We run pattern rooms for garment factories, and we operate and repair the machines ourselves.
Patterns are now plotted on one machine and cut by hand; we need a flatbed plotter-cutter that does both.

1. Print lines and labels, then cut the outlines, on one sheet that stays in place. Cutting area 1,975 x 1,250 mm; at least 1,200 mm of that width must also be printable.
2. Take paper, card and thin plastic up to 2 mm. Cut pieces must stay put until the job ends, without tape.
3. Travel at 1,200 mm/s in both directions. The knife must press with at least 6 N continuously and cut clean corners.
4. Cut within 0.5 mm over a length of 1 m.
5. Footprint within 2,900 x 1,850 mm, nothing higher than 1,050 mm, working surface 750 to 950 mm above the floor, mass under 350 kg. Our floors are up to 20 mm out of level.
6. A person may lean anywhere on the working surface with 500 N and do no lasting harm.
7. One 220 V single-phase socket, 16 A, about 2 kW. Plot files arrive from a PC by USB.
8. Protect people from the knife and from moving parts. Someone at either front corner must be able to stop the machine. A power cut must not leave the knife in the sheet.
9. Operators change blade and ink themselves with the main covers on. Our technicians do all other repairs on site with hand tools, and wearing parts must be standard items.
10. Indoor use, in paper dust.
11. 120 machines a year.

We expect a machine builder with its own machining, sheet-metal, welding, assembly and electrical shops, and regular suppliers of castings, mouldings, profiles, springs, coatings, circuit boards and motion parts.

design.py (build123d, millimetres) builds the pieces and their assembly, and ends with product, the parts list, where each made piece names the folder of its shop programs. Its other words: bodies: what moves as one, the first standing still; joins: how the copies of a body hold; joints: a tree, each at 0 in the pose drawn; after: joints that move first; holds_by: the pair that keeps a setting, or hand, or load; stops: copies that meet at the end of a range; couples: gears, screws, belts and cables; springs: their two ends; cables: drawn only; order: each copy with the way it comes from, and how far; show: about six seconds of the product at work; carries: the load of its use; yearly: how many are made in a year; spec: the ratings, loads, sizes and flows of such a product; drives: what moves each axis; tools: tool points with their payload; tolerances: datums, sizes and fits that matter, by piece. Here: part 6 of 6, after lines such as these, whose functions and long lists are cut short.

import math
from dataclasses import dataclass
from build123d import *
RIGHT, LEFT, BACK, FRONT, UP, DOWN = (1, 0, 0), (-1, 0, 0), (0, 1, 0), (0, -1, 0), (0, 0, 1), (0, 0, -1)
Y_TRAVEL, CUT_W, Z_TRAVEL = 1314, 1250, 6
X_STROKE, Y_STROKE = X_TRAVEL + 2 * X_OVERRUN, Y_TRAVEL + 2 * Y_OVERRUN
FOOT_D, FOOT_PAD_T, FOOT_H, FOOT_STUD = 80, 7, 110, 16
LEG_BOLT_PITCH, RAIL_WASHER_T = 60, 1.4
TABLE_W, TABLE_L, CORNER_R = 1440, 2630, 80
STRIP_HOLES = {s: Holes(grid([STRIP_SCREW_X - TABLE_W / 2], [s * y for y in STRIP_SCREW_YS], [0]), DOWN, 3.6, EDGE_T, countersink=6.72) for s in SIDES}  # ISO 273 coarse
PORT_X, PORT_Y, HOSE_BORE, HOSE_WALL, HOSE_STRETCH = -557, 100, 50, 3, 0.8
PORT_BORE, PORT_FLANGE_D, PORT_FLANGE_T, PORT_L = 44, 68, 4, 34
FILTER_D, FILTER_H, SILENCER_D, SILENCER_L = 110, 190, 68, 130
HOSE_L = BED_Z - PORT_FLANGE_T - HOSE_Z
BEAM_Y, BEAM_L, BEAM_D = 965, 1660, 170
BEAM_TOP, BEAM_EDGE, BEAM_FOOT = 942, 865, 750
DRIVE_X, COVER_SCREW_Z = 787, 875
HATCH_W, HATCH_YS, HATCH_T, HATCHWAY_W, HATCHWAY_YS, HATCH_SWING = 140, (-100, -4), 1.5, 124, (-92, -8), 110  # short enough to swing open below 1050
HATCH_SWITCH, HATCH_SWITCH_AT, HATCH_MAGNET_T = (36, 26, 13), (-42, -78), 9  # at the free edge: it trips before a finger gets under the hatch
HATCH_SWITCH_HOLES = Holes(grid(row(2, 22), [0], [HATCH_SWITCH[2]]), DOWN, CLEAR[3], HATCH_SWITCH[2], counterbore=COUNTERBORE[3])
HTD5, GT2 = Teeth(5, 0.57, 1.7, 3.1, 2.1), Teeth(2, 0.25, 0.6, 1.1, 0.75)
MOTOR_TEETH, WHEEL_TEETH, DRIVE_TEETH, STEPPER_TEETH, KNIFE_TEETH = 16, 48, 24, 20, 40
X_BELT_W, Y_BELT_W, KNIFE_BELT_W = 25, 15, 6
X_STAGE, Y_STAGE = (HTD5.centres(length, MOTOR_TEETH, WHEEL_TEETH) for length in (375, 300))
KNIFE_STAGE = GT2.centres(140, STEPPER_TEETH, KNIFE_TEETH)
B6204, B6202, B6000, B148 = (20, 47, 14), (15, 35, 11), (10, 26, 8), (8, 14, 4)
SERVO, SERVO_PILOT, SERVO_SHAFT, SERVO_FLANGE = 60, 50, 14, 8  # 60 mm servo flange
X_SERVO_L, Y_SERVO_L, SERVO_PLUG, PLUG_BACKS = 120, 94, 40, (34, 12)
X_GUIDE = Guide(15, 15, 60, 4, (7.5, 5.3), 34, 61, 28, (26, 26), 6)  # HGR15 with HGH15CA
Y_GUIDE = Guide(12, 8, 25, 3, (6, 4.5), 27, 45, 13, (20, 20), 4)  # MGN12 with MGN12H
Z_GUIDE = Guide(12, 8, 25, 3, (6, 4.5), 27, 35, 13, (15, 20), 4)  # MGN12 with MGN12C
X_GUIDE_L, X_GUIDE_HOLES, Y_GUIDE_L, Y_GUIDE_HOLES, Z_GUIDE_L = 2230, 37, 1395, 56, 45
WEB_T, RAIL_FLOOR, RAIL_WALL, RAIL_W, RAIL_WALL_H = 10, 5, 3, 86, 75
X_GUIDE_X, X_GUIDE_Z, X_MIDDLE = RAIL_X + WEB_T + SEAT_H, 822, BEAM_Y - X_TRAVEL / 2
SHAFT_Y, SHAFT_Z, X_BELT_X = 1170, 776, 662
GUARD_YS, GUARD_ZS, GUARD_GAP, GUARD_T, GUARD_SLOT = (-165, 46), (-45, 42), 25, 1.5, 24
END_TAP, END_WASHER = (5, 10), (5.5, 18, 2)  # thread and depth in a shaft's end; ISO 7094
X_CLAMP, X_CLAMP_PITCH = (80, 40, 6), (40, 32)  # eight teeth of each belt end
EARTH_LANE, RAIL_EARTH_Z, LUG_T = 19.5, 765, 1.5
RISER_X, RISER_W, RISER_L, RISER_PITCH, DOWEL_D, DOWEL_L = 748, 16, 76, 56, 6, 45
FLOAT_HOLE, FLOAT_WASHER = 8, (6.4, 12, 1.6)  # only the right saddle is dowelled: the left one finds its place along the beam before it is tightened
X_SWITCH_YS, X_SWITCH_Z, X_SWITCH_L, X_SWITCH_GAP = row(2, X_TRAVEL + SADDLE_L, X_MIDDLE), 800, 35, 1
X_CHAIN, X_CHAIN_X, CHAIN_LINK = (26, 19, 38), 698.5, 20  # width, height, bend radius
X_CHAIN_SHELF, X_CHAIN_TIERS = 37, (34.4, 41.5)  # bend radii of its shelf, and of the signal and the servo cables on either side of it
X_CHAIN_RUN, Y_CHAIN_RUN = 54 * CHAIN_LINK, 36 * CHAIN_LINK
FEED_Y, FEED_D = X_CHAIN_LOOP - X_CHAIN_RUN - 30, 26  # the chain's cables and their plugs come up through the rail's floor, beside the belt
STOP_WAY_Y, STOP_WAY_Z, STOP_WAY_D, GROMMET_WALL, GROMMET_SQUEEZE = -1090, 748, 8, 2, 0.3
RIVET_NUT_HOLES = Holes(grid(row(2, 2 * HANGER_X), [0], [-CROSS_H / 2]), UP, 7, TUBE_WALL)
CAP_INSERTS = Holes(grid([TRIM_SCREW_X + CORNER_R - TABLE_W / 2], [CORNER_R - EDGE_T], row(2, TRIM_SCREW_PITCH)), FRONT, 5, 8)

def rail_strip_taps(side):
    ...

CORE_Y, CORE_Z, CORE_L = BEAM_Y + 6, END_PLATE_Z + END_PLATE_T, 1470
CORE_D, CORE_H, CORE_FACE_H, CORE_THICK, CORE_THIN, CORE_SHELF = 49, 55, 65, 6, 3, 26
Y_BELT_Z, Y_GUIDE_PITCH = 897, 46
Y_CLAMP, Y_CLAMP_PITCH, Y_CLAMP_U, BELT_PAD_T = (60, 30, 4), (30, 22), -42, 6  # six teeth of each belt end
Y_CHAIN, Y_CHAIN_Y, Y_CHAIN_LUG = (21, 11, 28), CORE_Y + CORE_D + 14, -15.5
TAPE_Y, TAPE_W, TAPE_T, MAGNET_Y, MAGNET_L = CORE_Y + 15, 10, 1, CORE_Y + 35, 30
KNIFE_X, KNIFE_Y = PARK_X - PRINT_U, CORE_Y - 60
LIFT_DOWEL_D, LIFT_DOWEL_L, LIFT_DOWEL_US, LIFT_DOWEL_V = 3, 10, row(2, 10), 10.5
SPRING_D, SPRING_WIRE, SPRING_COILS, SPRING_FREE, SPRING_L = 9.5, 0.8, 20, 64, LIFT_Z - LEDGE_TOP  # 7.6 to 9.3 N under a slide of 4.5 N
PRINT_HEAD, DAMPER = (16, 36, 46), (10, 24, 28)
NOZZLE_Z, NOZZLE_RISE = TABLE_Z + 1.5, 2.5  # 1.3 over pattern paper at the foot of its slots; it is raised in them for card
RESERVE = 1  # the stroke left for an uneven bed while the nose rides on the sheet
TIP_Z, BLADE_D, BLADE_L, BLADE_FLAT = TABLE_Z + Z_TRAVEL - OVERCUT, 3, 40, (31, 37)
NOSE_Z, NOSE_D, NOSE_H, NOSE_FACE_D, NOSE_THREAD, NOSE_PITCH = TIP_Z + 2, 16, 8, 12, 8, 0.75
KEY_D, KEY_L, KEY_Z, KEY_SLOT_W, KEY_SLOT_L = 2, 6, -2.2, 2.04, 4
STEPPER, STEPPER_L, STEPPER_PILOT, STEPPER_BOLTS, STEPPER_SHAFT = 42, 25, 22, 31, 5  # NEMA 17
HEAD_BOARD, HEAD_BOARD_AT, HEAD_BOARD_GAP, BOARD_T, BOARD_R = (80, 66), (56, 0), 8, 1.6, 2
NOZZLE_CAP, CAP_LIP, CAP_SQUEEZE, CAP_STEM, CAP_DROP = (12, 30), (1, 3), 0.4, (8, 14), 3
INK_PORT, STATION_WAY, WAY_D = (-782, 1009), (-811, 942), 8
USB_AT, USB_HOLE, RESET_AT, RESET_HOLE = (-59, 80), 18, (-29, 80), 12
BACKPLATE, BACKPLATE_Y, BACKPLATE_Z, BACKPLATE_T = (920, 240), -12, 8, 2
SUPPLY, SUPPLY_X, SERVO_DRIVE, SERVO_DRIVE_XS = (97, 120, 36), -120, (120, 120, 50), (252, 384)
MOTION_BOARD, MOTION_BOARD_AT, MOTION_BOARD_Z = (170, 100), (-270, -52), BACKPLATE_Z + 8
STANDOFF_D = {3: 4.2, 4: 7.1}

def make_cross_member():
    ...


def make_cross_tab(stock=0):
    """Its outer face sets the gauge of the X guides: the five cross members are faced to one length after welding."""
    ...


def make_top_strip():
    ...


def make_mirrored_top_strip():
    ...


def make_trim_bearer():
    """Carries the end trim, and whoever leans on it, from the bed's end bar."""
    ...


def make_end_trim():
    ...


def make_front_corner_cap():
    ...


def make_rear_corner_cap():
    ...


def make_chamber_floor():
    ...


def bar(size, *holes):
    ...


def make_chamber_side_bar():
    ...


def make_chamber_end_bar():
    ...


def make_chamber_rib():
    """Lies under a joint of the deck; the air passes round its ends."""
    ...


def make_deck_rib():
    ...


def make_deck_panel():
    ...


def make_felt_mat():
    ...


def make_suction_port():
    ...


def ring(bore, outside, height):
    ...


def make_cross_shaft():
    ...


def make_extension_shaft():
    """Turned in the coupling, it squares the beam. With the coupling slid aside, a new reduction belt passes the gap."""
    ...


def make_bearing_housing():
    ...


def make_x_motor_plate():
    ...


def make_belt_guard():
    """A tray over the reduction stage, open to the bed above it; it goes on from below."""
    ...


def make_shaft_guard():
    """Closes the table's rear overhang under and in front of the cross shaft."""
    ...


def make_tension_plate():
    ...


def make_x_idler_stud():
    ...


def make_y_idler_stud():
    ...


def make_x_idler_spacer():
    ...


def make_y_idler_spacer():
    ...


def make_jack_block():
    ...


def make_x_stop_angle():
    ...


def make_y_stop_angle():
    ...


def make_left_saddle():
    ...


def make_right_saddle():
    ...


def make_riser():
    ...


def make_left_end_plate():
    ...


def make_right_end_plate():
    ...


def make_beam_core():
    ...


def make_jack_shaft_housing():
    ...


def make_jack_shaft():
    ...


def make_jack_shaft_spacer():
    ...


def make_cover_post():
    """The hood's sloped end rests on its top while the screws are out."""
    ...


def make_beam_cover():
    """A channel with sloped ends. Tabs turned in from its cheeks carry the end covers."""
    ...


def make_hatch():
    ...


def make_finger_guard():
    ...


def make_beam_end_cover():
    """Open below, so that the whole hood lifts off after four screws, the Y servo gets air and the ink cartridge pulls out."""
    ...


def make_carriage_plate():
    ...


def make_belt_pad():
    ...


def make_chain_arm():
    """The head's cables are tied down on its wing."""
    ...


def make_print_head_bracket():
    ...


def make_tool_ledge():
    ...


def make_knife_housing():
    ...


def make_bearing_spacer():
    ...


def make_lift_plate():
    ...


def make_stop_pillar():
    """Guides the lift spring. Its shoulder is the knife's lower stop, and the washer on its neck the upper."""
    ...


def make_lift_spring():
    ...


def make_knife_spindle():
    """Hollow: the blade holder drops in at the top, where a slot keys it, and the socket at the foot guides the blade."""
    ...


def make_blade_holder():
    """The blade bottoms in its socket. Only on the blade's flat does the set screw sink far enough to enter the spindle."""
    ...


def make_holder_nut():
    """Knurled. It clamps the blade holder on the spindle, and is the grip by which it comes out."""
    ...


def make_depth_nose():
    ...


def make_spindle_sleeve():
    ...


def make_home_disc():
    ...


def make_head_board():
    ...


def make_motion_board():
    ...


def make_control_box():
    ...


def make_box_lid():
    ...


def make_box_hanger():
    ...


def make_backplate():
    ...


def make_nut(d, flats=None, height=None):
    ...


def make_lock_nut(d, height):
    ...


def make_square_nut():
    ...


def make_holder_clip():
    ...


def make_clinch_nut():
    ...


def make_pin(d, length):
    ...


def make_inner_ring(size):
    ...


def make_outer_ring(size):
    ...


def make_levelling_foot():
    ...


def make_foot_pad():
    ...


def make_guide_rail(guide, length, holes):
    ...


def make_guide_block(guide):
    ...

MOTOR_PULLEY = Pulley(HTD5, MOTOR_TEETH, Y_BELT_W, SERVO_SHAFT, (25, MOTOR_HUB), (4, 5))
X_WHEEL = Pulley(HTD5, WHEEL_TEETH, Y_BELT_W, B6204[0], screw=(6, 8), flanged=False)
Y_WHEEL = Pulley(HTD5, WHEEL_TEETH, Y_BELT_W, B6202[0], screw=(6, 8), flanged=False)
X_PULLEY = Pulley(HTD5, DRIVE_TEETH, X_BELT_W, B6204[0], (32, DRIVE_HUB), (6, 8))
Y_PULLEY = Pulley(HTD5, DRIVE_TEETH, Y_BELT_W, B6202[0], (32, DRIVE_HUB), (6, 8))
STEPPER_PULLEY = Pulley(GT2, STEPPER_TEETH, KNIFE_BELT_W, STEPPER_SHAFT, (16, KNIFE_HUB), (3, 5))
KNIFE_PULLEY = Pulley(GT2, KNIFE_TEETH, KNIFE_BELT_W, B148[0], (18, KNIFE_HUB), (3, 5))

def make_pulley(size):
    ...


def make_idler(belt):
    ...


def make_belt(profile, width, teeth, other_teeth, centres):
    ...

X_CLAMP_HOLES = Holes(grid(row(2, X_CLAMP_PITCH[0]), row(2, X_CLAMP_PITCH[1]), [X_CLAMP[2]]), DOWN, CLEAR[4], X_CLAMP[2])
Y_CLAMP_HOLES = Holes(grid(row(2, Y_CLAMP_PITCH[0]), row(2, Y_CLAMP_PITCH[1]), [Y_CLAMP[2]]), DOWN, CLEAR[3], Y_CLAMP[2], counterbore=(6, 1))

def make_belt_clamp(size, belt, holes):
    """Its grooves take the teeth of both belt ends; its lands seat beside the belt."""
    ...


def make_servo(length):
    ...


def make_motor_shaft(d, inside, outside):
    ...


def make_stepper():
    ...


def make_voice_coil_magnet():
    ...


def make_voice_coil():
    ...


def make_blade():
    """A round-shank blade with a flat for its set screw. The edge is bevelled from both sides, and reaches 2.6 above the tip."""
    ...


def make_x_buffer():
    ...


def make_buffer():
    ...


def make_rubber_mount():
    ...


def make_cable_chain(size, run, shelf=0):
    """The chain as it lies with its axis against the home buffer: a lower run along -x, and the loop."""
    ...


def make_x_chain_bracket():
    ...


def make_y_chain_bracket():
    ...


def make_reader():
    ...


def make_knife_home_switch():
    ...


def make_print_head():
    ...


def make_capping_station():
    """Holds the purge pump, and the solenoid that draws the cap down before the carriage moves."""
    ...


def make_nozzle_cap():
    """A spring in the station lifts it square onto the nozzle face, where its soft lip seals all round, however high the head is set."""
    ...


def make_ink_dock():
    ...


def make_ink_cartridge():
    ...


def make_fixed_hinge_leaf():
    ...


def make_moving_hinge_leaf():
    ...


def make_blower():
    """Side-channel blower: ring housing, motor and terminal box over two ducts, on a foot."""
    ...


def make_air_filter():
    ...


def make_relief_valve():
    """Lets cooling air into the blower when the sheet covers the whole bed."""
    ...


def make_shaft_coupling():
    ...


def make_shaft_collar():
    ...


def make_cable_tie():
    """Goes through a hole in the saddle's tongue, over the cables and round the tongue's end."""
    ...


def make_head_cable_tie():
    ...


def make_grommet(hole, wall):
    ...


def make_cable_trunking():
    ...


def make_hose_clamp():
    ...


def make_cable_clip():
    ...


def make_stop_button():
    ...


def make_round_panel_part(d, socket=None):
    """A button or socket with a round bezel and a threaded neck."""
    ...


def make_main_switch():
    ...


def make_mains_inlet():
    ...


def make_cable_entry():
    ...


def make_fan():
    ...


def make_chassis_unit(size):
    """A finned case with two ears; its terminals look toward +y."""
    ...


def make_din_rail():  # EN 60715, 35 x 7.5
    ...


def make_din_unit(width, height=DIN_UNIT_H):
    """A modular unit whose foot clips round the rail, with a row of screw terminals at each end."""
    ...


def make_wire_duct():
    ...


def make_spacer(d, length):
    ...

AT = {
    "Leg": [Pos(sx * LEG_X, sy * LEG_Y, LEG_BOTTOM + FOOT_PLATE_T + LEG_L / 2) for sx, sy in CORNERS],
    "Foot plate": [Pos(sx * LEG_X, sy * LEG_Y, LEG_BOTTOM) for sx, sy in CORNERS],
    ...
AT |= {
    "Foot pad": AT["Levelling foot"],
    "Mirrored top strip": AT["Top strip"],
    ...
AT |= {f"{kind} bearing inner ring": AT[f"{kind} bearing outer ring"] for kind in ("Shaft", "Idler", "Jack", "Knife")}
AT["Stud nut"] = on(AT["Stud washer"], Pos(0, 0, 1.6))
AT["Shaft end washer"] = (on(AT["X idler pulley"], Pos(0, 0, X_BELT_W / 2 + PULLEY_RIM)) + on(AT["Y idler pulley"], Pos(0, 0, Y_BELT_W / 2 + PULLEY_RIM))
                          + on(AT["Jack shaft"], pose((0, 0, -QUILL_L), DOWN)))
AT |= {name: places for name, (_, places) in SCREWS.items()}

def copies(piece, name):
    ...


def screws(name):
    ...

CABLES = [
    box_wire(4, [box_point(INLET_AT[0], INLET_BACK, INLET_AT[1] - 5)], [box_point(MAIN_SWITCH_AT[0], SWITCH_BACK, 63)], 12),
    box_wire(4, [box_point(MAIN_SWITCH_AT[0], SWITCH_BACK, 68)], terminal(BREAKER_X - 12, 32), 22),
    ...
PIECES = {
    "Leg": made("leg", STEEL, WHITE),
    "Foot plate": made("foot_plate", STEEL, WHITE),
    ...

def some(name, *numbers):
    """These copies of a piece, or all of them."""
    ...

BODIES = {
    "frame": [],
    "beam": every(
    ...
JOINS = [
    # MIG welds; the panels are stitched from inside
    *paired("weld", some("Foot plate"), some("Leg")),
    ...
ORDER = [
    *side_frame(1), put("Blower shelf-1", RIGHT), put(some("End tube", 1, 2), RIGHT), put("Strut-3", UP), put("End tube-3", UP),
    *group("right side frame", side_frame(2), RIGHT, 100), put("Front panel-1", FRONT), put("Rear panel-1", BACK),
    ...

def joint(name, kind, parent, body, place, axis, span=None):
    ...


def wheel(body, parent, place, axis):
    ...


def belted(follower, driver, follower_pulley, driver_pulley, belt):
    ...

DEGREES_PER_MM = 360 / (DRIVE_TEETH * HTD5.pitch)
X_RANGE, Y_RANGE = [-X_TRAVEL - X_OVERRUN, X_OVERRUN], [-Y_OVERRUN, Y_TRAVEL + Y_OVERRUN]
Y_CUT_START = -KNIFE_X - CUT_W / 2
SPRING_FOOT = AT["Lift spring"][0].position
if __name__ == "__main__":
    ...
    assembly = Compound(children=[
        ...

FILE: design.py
        *copies(make_cross_member(), "Cross member"),  # Cross member
        *copies(make_cross_tab(), "Cross tab"),  # Cross tab
        *copies(make_top_strip(), "Top strip"),  # Top strip
        *copies(make_mirrored_top_strip(), "Mirrored top strip"),  # Mirrored top strip
        *copies(make_trim_bearer(), "Trim bearer"),  # Trim bearer
        *copies(make_end_trim(), "End trim"),  # End trim
        *copies(make_front_corner_cap(), "Front corner cap"),  # Front corner cap
        *copies(make_rear_corner_cap(), "Rear corner cap"),  # Rear corner cap
        *copies(make_chamber_floor(), "Chamber floor"),  # Chamber floor
        *copies(make_chamber_side_bar(), "Chamber side bar"),  # Chamber side bar
        *copies(make_chamber_end_bar(), "Chamber end bar"),  # Chamber end bar
        *copies(make_chamber_rib(), "Chamber rib"),  # Chamber rib
        *copies(make_deck_rib(), "Deck rib"),  # Deck rib
        *copies(make_deck_panel(), "Deck panel"),  # Deck panel
        *copies(make_felt_mat(), "Felt mat"),  # Felt mat
        *copies(make_suction_port(), "Suction port"),  # Suction port
        *copies(make_cross_shaft(), "Cross shaft"),  # Cross shaft
        *copies(make_extension_shaft(), "Extension shaft"),  # Extension shaft
        *copies(make_bearing_housing(), "Bearing housing"),  # Bearing housing
        *copies(make_x_motor_plate(), "X motor plate"),  # X motor plate
        *copies(make_belt_guard(), "Belt guard"),  # Belt guard
        *copies(make_shaft_guard(), "Shaft guard"),  # Shaft guard
        *copies(make_tension_plate(), "Tension plate"),  # Tension plate
        *copies(make_x_idler_stud(), "X idler stud"),  # X idler stud
        *copies(make_jack_block(), "Jack block"),  # Jack block
        *copies(make_x_stop_angle(), "X stop angle"),  # X stop angle
        *copies(make_x_idler_spacer(), "X idler spacer"),  # X idler spacer
        *copies(make_left_saddle(), "Left saddle"),  # Left saddle
        *copies(make_right_saddle(), "Right saddle"),  # Right saddle
        *copies(make_riser(), "Riser"),  # Riser
        *copies(make_left_end_plate(), "Left end plate"),  # Left end plate
        *copies(make_right_end_plate(), "Right end plate"),  # Right end plate
        *copies(make_beam_core(), "Beam core"),  # Beam core
        *copies(make_y_stop_angle(), "Y stop angle"),  # Y stop angle
        *copies(make_jack_shaft_housing(), "Jack shaft housing"),  # Jack shaft housing
        *copies(make_jack_shaft(), "Jack shaft"),  # Jack shaft
        *copies(make_y_idler_stud(), "Y idler stud"),  # Y idler stud
        *copies(make_y_idler_spacer(), "Y idler spacer"),  # Y idler spacer
        *copies(make_jack_shaft_spacer(), "Jack shaft spacer"),  # Jack shaft spacer
        *copies(make_cover_post(), "Cover post"),  # Cover post
        *copies(make_beam_cover(), "Beam cover"),  # Beam cover
        *copies(make_beam_end_cover(), "Beam end cover"),  # Beam end cover
        *copies(make_hatch(), "Hatch"),  # Hatch
        *copies(make_finger_guard(), "Finger guard"),  # Finger guard
        *copies(make_carriage_plate(), "Carriage plate"),  # Carriage plate
        *copies(make_belt_pad(), "Belt pad"),  # Belt pad
        *copies(make_chain_arm(), "Chain arm"),  # Chain arm
        *copies(make_tool_ledge(), "Tool ledge"),  # Tool ledge
        *copies(make_print_head_bracket(), "Print head bracket"),  # Print head bracket
        *copies(make_stop_pillar(), "Stop pillar"),  # Stop pillar
        *copies(make_lift_spring(), "Lift spring"),  # Lift spring
        *copies(make_knife_housing(), "Knife housing"),  # Knife housing
        *copies(make_bearing_spacer(), "Bearing spacer"),  # Bearing spacer
        *copies(make_lift_plate(), "Lift plate"),  # Lift plate
        *copies(make_knife_spindle(), "Knife spindle"),  # Knife spindle
        *copies(make_blade_holder(), "Blade holder"),  # Blade holder
        *copies(make_holder_nut(), "Holder nut"),  # Holder nut
        *copies(make_depth_nose(), "Depth nose"),  # Depth nose
        *copies(make_spindle_sleeve(), "Spindle sleeve"),  # Spindle sleeve
        *copies(make_home_disc(), "Home disc"),  # Home disc
        *copies(make_head_board(), "Head board"),  # Head board
        *copies(make_control_box(), "Control box"),  # Control box
        *copies(make_box_lid(), "Box lid"),  # Box lid
        *copies(make_box_hanger(), "Box hanger"),  # Box hanger
        *copies(make_backplate(), "Backplate"),  # Backplate
        *copies(make_motion_board(), "Motion board"),  # Motion board
        *copies(make_levelling_foot(), "Levelling foot"),  # Levelling foot
        *copies(make_foot_pad(), "Foot pad"),  # Foot pad
        *copies(make_nut(FOOT_STUD, height=8), "Foot lock nut"),  # Foot lock nut
        *copies(make_rubber_mount(), "Rubber mount"),  # Rubber mount
        *copies(make_lock_nut(6, 7), "Mount nut"),  # Mount nut
        *copies(make_blower(), "Blower"),  # Blower
        *copies(make_air_filter(), "Air filter"),  # Air filter
        *copies(ring(PORT_BORE, SILENCER_D, SILENCER_L), "Silencer"),  # Silencer
        *copies(make_relief_valve(), "Relief valve"),  # Relief valve
        *copies(ring(HOSE_BORE - HOSE_STRETCH, HOSE_BORE + 2 * HOSE_WALL, HOSE_L), "Suction hose"),  # Suction hose
        *copies(make_hose_clamp(), "Hose clamp"),  # Hose clamp
        *copies(ring(4, CAP_INSERTS.d, -CAP_INSERTS.depth), "Cap insert"),  # Cap insert
        *copies(make_stop_button(), "Stop button"),  # Stop button
        *copies(make_nut(22, 26, 5), "Stop button nut"),  # Stop button nut
        *copies(make_cable_clip(), "Cable clip"),  # Cable clip
        *copies(make_cable_tie(), "Cable tie"),  # Cable tie
        *copies(make_head_cable_tie(), "Head cable tie"),  # Head cable tie
        *copies(make_cable_trunking(), "Cable trunking"),  # Cable trunking
        *copies(make_grommet(FEED_D, RAIL_FLOOR), "Feed grommet"),  # Feed grommet
        *copies(make_grommet(STOP_WAY_D, WEB_T), "Rail grommet"),  # Rail grommet
        *copies(make_grommet(WAY_D, CORE_THIN), "Core grommet"),  # Core grommet
        *copies(ring(8.2, 16, RAIL_WASHER_T), "Rail washer"),  # Rail washer
        *copies(ring(4.3, 8, LUG_T), "Earth lug"),  # Earth lug
        *copies(ring(5, RIVET_NUT_HOLES.d, 10), "Rivet nut"),  # Rivet nut
        *copies(make_shaft_coupling(), "Shaft coupling"),  # Shaft coupling
        *copies(make_shaft_collar(), "Shaft collar"),  # Shaft collar
        *copies(make_guide_rail(X_GUIDE, X_GUIDE_L, X_GUIDE_HOLES), "X guide rail"),  # X guide rail
        *copies(make_guide_block(X_GUIDE), "X guide block"),  # X guide block
        *copies(make_guide_rail(Y_GUIDE, Y_GUIDE_L, Y_GUIDE_HOLES), "Y guide rail"),  # Y guide rail
        *copies(make_guide_block(Y_GUIDE), "Y guide block"),  # Y guide block
        *copies(make_guide_rail(Z_GUIDE, Z_GUIDE_L, 2), "Z guide rail"),  # Z guide rail
        *copies(make_guide_block(Z_GUIDE), "Z guide block"),  # Z guide block
        *copies(make_servo(X_SERVO_L), "X servo"),  # X servo
        *copies(make_motor_shaft(SERVO_SHAFT, 39.9, 30), "X servo rotor"),  # X servo rotor
        *copies(make_servo(Y_SERVO_L), "Y servo"),  # Y servo
        *copies(make_motor_shaft(SERVO_SHAFT, 39.9, 30), "Y servo rotor"),  # Y servo rotor
        *copies(make_stepper(), "Knife stepper"),  # Knife stepper
        *copies(make_motor_shaft(STEPPER_SHAFT, 19.9, 20), "Knife stepper rotor"),  # Knife stepper rotor
        *copies(make_voice_coil_magnet(), "Voice coil magnet"),  # Voice coil magnet
        *copies(make_voice_coil(), "Voice coil"),  # Voice coil
        *copies(make_pulley(MOTOR_PULLEY), "Motor pulley"),  # Motor pulley
        *copies(make_pulley(X_WHEEL), "X reduction pulley"),  # X reduction pulley
        *copies(make_pulley(Y_WHEEL), "Y reduction pulley"),  # Y reduction pulley
        *copies(make_pulley(X_PULLEY), "X drive pulley"),  # X drive pulley
        *copies(make_pulley(Y_PULLEY), "Y drive pulley"),  # Y drive pulley
        *copies(make_pulley(STEPPER_PULLEY), "Stepper pulley"),  # Stepper pulley
        *copies(make_pulley(KNIFE_PULLEY), "Knife pulley"),  # Knife pulley
        *copies(make_idler(X_BELT_W), "X idler pulley"),  # X idler pulley
        *copies(make_idler(Y_BELT_W), "Y idler pulley"),  # Y idler pulley

        *copies(make_belt(HTD5, Y_BELT_W, MOTOR_TEETH, WHEEL_TEETH, X_STAGE), "X reduction belt"),  # X reduction belt
        *copies(make_belt(HTD5, Y_BELT_W, MOTOR_TEETH, WHEEL_TEETH, Y_STAGE), "Y reduction belt"),  # Y reduction belt
        *copies(make_belt(HTD5, X_BELT_W, DRIVE_TEETH, DRIVE_TEETH, 2 * SHAFT_Y), "X belt"),  # X belt
        *copies(make_belt(HTD5, Y_BELT_W, DRIVE_TEETH, DRIVE_TEETH, 2 * DRIVE_X), "Y belt"),  # Y belt
        *copies(make_belt(GT2, KNIFE_BELT_W, KNIFE_TEETH, STEPPER_TEETH, KNIFE_STAGE), "Knife belt"),  # Knife belt
        *copies(make_belt_clamp(X_CLAMP, X_BELT_W, X_CLAMP_HOLES), "X belt clamp"),  # X belt clamp
        *copies(make_belt_clamp(Y_CLAMP, Y_BELT_W, Y_CLAMP_HOLES), "Y belt clamp"),  # Y belt clamp
        *copies(make_outer_ring(B6204), "Shaft bearing outer ring"),  # Shaft bearing outer ring
        *copies(make_inner_ring(B6204), "Shaft bearing inner ring"),  # Shaft bearing inner ring
        *copies(make_outer_ring(B6000), "Idler bearing outer ring"),  # Idler bearing outer ring
        *copies(make_inner_ring(B6000), "Idler bearing inner ring"),  # Idler bearing inner ring
        *copies(make_outer_ring(B6202), "Jack bearing outer ring"),  # Jack bearing outer ring
        *copies(make_inner_ring(B6202), "Jack bearing inner ring"),  # Jack bearing inner ring
        *copies(make_outer_ring(B148), "Knife bearing outer ring"),  # Knife bearing outer ring
        *copies(make_inner_ring(B148), "Knife bearing inner ring"),  # Knife bearing inner ring
        *copies(make_lock_nut(5, 6.2), "Servo nut"),  # Servo nut
        *copies(make_square_nut(), "Y servo nut"),  # Y servo nut
        *copies(ring(*FLOAT_WASHER), "Float washer"),  # Float washer
        *copies(make_pin(LIFT_DOWEL_D, LIFT_DOWEL_L), "Lift dowel"),  # Lift dowel
        *copies(make_pin(KEY_D, KEY_L), "Holder pin"),  # Holder pin
        *copies(make_holder_clip(), "Holder clip"),  # Holder clip
        *copies(make_x_buffer(), "X buffer"),  # X buffer
        *copies(ring(8.4, 16, 1.6), "Stud washer"),  # Stud washer
        *copies(make_lock_nut(8, 9.2), "Stud nut"),  # Stud nut
        *copies(ring(*END_WASHER), "Shaft end washer"),  # Shaft end washer
        *copies(make_pin(DOWEL_D, DOWEL_L), "Dowel"),  # Dowel
        *copies(make_buffer(), "Buffer"),  # Buffer
        *copies(make_pin(8, X_SWITCH_L), "X limit switch"),  # X limit switch
        *copies(make_nut(8, height=4), "Limit switch nut"),  # Limit switch nut
        *copies(make_cable_chain(X_CHAIN, X_CHAIN_RUN, X_CHAIN_SHELF), "X cable chain"),  # X cable chain
        *copies(make_x_chain_bracket(), "X chain bracket"),  # X chain bracket
        *copies(make_cable_chain(Y_CHAIN, Y_CHAIN_RUN), "Y cable chain"),  # Y cable chain
        *copies(make_y_chain_bracket(), "Y chain bracket"),  # Y chain bracket
        *copies(bar((Y_STROKE + 40, TAPE_W, TAPE_T)), "Encoder strip"),  # Encoder strip
        *copies(make_reader(), "Encoder reader"),  # Encoder reader
        *copies(bar((MAGNET_L, TAPE_W, TAPE_T)), "Limit magnet"),  # Limit magnet
        *copies(make_reader(), "Y limit switch"),  # Y limit switch
        *copies(make_knife_home_switch(), "Knife home switch"),  # Knife home switch
        *copies(make_blade(), "Blade"),  # Blade
        *copies(make_nut(NOSE_THREAD, height=4), "Nose lock nut"),  # Nose lock nut
        *copies(ring(3.2, 7, 0.5), "Stop washer"),  # Stop washer
        *copies(make_lock_nut(3, 4), "Stop nut"),  # Stop nut
        *copies(make_print_head(), "Print head"),  # Print head
        *copies(bar(DAMPER), "Ink damper"),  # Ink damper
        *copies(make_capping_station(), "Capping station"),  # Capping station
        *copies(make_nozzle_cap(), "Nozzle cap"),  # Nozzle cap
        *copies(make_fixed_hinge_leaf(), "Fixed hinge leaf"),  # Fixed hinge leaf
        *copies(make_moving_hinge_leaf(), "Moving hinge leaf"),  # Moving hinge leaf
        *copies(bar(HATCH_SWITCH, HATCH_SWITCH_HOLES), "Hatch switch"),  # Hatch switch
        *copies(bar((*HATCH_SWITCH[:2], HATCH_MAGNET_T)), "Hatch magnet"),  # Hatch magnet
        *copies(make_ink_dock(), "Ink dock"),  # Ink dock
        *copies(make_ink_cartridge(), "Ink cartridge"),  # Ink cartridge
        *copies(make_spacer(4, GUARD_GAP), "Guard spacer"),  # Guard spacer
        *copies(make_spacer(3, HEAD_BOARD_GAP), "Board spacer"),  # Board spacer
        *copies(make_clinch_nut(), "Clinch nut"),  # Clinch nut
        *copies(make_clinch_nut(), "Box nut"),  # Box nut
        *copies(ring(4, STANDOFF_D[4], BACKPLATE_Z), "Backplate standoff"),  # Backplate standoff
        *copies(ring(3, STANDOFF_D[3], MOTION_BOARD_Z - BACKPLATE_Z), "Board standoff"),  # Board standoff
        *copies(make_pin(4, 12), "Earth stud"),  # Earth stud
        *copies(make_lock_nut(4, 5), "Earth nut"),  # Earth nut
        *copies(make_chassis_unit(SUPPLY), "Power supply"),  # Power supply
        *copies(make_chassis_unit(SERVO_DRIVE), "Servo drive"),  # Servo drive
        *copies(make_din_rail(), "DIN rail"),  # DIN rail
        *copies(make_din_unit(36), "Circuit breaker"),  # Circuit breaker
        *copies(make_din_unit(24), "Blower breaker"),  # Blower breaker
        *copies(make_din_unit(60, 54), "Terminal block"),  # Terminal block
        *copies(make_din_unit(36), "Contactor"),  # Contactor
        *copies(make_din_unit(48), "Safety relay"),  # Safety relay
        *copies(make_wire_duct(), "Wire duct"),  # Wire duct
        *copies(make_main_switch(), "Main switch"),  # Main switch
        *copies(make_mains_inlet(), "Mains inlet"),  # Mains inlet
        *copies(make_fan(), "Cooling fan"),  # Cooling fan
        *copies(make_round_panel_part(USB_HOLE, (8.5, 8)), "USB socket"),  # USB socket
        *copies(make_nut(USB_HOLE, 22, 3), "USB socket nut"),  # USB socket nut
        *copies(make_round_panel_part(RESET_HOLE), "Reset button"),  # Reset button
        *copies(make_nut(RESET_HOLE, 15, 3), "Reset button nut"),  # Reset button nut
        *copies(make_cable_entry(), "Cable entry"),  # Cable entry
        *screws("Rail bolt"),  # Rail bolt
        *screws("Earth screw"),  # Earth screw
        *screws("Bearer bolt"),  # Bearer bolt
        *screws("Coupling screw"),  # Coupling screw
        *screws("Collar set screw"),  # Collar set screw
        *screws("Tab screw"),  # Tab screw
        *screws("Bed bolt"),  # Bed bolt
        *screws("Hanger bolt"),  # Hanger bolt
        *screws("Strip screw"),  # Strip screw
        *screws("Cap screw"),  # Cap screw
        *screws("Trim screw"),  # Trim screw
        *screws("X guide screw"),  # X guide screw
        *screws("Housing screw"),  # Housing screw
        *screws("Motor plate bolt"),  # Motor plate bolt
        *screws("Servo screw"),  # Servo screw
        *screws("Y servo screw"),  # Y servo screw
        *screws("Shaft guard screw"),  # Shaft guard screw
        *screws("Guard screw"),  # Guard screw
        *screws("Tension screw"),  # Tension screw
        *screws("Jack block screw"),  # Jack block screw
        *screws("Jack screw"),  # Jack screw
        *screws("X stop screw"),  # X stop screw
        *screws("X buffer screw"),  # X buffer screw
        *screws("Saddle screw"),  # Saddle screw
        *screws("X clamp screw"),  # X clamp screw
        *screws("Chain bracket screw"),  # Chain bracket screw
        *screws("Chain screw"),  # Chain screw
        *screws("Pulley set screw"),  # Pulley set screw
        *screws("Motor set screw"),  # Motor set screw
        *screws("Knife set screw"),  # Knife set screw
        *screws("Blade set screw"),  # Blade set screw
        *screws("Riser screw"),  # Riser screw
        *screws("Float screw"),  # Float screw
        *screws("Core screw"),  # Core screw
        *screws("Y guide screw"),  # Y guide screw
        *screws("Y stop screw"),  # Y stop screw
        *screws("Jack housing screw"),  # Jack housing screw
        *screws("Shaft end screw"),  # Shaft end screw
        *screws("Post screw"),  # Post screw
        *screws("Cover screw"),  # Cover screw
        *screws("End cover screw"),  # End cover screw
        *screws("Finger guard screw"),  # Finger guard screw
        *screws("Hinge screw"),  # Hinge screw
        *screws("Hatch switch screw"),  # Hatch switch screw
        *screws("Ink unit screw"),  # Ink unit screw
        *screws("Carriage screw"),  # Carriage screw
        *screws("Y clamp screw"),  # Y clamp screw
        *screws("Ledge screw"),  # Ledge screw
        *screws("Z guide screw"),  # Z guide screw
        *screws("Arm screw"),  # Arm screw
        *screws("Reader screw"),  # Reader screw
        *screws("Coil screw"),  # Coil screw
        *screws("Print head screw"),  # Print head screw
        *screws("Knife housing screw"),  # Knife housing screw
        *screws("Lift plate screw"),  # Lift plate screw
        *screws("Knife motor screw"),  # Knife motor screw
        *screws("Home switch screw"),  # Home switch screw
        *screws("Board screw"),  # Board screw
        *screws("Rivet nut screw"),  # Rivet nut screw
        *screws("Box screw"),  # Box screw
        *screws("Backplate screw"),  # Backplate screw
        *screws("DIN rail screw"),  # DIN rail screw
        *screws("Unit screw"),  # Unit screw
        *screws("Fan screw"),  # Fan screw
    ])

product = {
    "name": "Flatbed plotter-cutter, four-axis gantry robot",
    "yearly": 120,
    "pieces": PIECES,
    "bodies": BODIES,
    "joins": JOINS,
    "joints": [
        joint("X", "slide", "frame", "beam", Pos(0, BEAM_Y, X_GUIDE_Z), BACK, X_RANGE),
        joint("Y", "slide", "beam", "carriage", Pos(KNIFE_X, CORE_Y, Y_BELT_Z), RIGHT, Y_RANGE) | {"after": {"cap": -CAP_DROP}},
        joint("Z", "slide", "carriage", "knife slide", AT["Z guide block"][0], UP, [-Z_TRAVEL, 0]) | {"after": {"cap": -CAP_DROP, "Y": Y_CUT_START}},  # the knife parks beside the mat
        joint("C", "hinge", "knife slide", "knife", AT["Knife housing"][0], UP),
        joint("cap", "slide", "beam", "cap", AT["Nozzle cap"][0], UP, [-CAP_DROP, NOZZLE_RISE]) | {"after": {"Y": Y_CUT_START}},  # it rises until it meets the nozzles
        joint("hatch", "hinge", "beam", "hatch", AT["Hatch"][0], BACK, [0, HATCH_SWING]) | {"holds_by": ["Fixed hinge leaf-1", "Moving hinge leaf-1"]},
        wheel("C rotor", "knife slide", AT["Knife stepper"][0], UP),
        wheel("cross shaft", "frame", AT["Cross shaft"][0], RIGHT),
        wheel("X rotor", "frame", AT["X servo"][0], RIGHT),
        wheel("left X idler", "frame", AT["X idler pulley"][0], RIGHT),
        wheel("right X idler", "frame", AT["X idler pulley"][1], RIGHT),
        wheel("jack shaft", "beam", AT["Jack shaft"][0], UP),
        wheel("Y rotor", "beam", AT["Y servo"][0], UP),
        wheel("Y idler", "beam", AT["Y idler pulley"][0], UP),
    ],
    "stops": [
        *[{"joint": "X", "at": end, "between": ["Left saddle-1", buffer]} for end, buffer in zip(X_RANGE, some("X buffer"))],
        *[{"joint": "Y", "at": end, "between": ["Carriage plate-1", buffer]} for end, buffer in zip(Y_RANGE, some("Buffer"))],
        {"joint": "Z", "at": -Z_TRAVEL, "between": ["Lift plate-1", "Stop pillar-1"]},
        {"joint": "Z", "at": 0, "between": ["Lift plate-1", "Stop washer-1"]},
    ],
    "couples": [
        belted("cross shaft", "X", "X drive pulley-1", "X belt clamp-1", "X belt-1") | {"ratio": -DEGREES_PER_MM},
        belted("jack shaft", "Y", "Y drive pulley-1", "Y belt clamp-1", "Y belt-1") | {"ratio": DEGREES_PER_MM},
        belted("X rotor", "cross shaft", "Motor pulley-1", "X reduction pulley-1", "X reduction belt-1"),
        belted("left X idler", "cross shaft", "X idler pulley-1", "X drive pulley-1", "X belt-1"),
        belted("right X idler", "cross shaft", "X idler pulley-2", "X drive pulley-2", "X belt-2"),
        belted("Y rotor", "jack shaft", "Motor pulley-2", "Y reduction pulley-1", "Y reduction belt-1"),
        belted("Y idler", "jack shaft", "Y idler pulley-1", "Y drive pulley-1", "Y belt-1"),
        belted("C rotor", "C", "Stepper pulley-1", "Knife pulley-1", "Knife belt-1"),
    ],
    "springs": [{"copy": "Lift spring-1", "from": ["carriage", list(SPRING_FOOT)], "to": ["knife slide", list(SPRING_FOOT + Vector(0, 0, SPRING_L))]}],
    "drives": [
        {"joint": "X", "by": ["X servo-1", "X servo rotor-1"], "rated": 180, "peak": 540, "speed": 1200},
        {"joint": "Y", "by": ["Y servo-1", "Y servo rotor-1"], "rated": 90, "peak": 270, "speed": 1200},
        {"joint": "Z", "by": ["Voice coil magnet-1", "Voice coil-1"], "rated": 12, "peak": 30, "speed": 150},
        {"joint": "C", "by": ["Knife stepper-1", "Knife stepper rotor-1"], "rated": 0.2, "peak": 0.3, "speed": 3600},
        {"joint": "cap", "by": ["Capping station-1", "Nozzle cap-1"], "rated": 5, "peak": 5, "speed": 30},
    ],
    "tools": [{"on": "Blade-1", "at": [KNIFE_X, KNIFE_Y, TIP_Z], "payload_kg": 0}],  # the work lies on the bed
    "tolerances": {  # strips and rails are drilled from one template
        name: {"features": [{"at": [x, y, z - 2.5], "position": 0.5} for x, y, z in holes.points]}
        for name, holes in (("Top strip", STRIP_HOLES[1]), ("Mirrored top strip", STRIP_HOLES[-1]), ("Left side rail", rail_strip_taps(-1)), ("Right side rail", rail_strip_taps(1)))
    } | {"Cross tab": {"features": [{"at": [0, 0, 0], "place": 0.03}]}, "together": [["Lift plate", "Knife housing"]]},
    "cables": CABLES,
    "order": ORDER,
    "show": [
        {"move": {"cap": -CAP_DROP}, "seconds": 0.2},
        {"move": {"X": -400}, "seconds": 0.5},
        {"move": {"Y": Y_TRAVEL - 4}, "seconds": 1.3},
        {"move": {"X": -420, "Y": 350}, "seconds": 1},
        {"move": {"Z": RESERVE - Z_TRAVEL}, "seconds": 0.2},
        {"move": {"X": -1900}, "seconds": 1.5},
        {"move": {"C": 90}, "seconds": 0.2},
        {"move": {"Y": 950}, "seconds": 0.7},
        {"move": {"C": 202}, "seconds": 0.2},
        {"move": {"X": -420, "Y": 350}, "seconds": 1.5},
        {"move": {"Z": 0}, "seconds": 0.2},
        {"move": {"X": 0, "Y": 0, "C": 360}, "seconds": 0.6},
        {"move": {"cap": 0}, "seconds": 0.2},
    ],
    "carries": [{"on": ["Deck panel-2"], "newtons": 500}],  # the work, and an operator who leans on the bed
    "spec": {"grams": 290000, "size": [BEAM_L, TABLE_L, BEAM_TOP], "volts": 220, "watts": 2000},
}
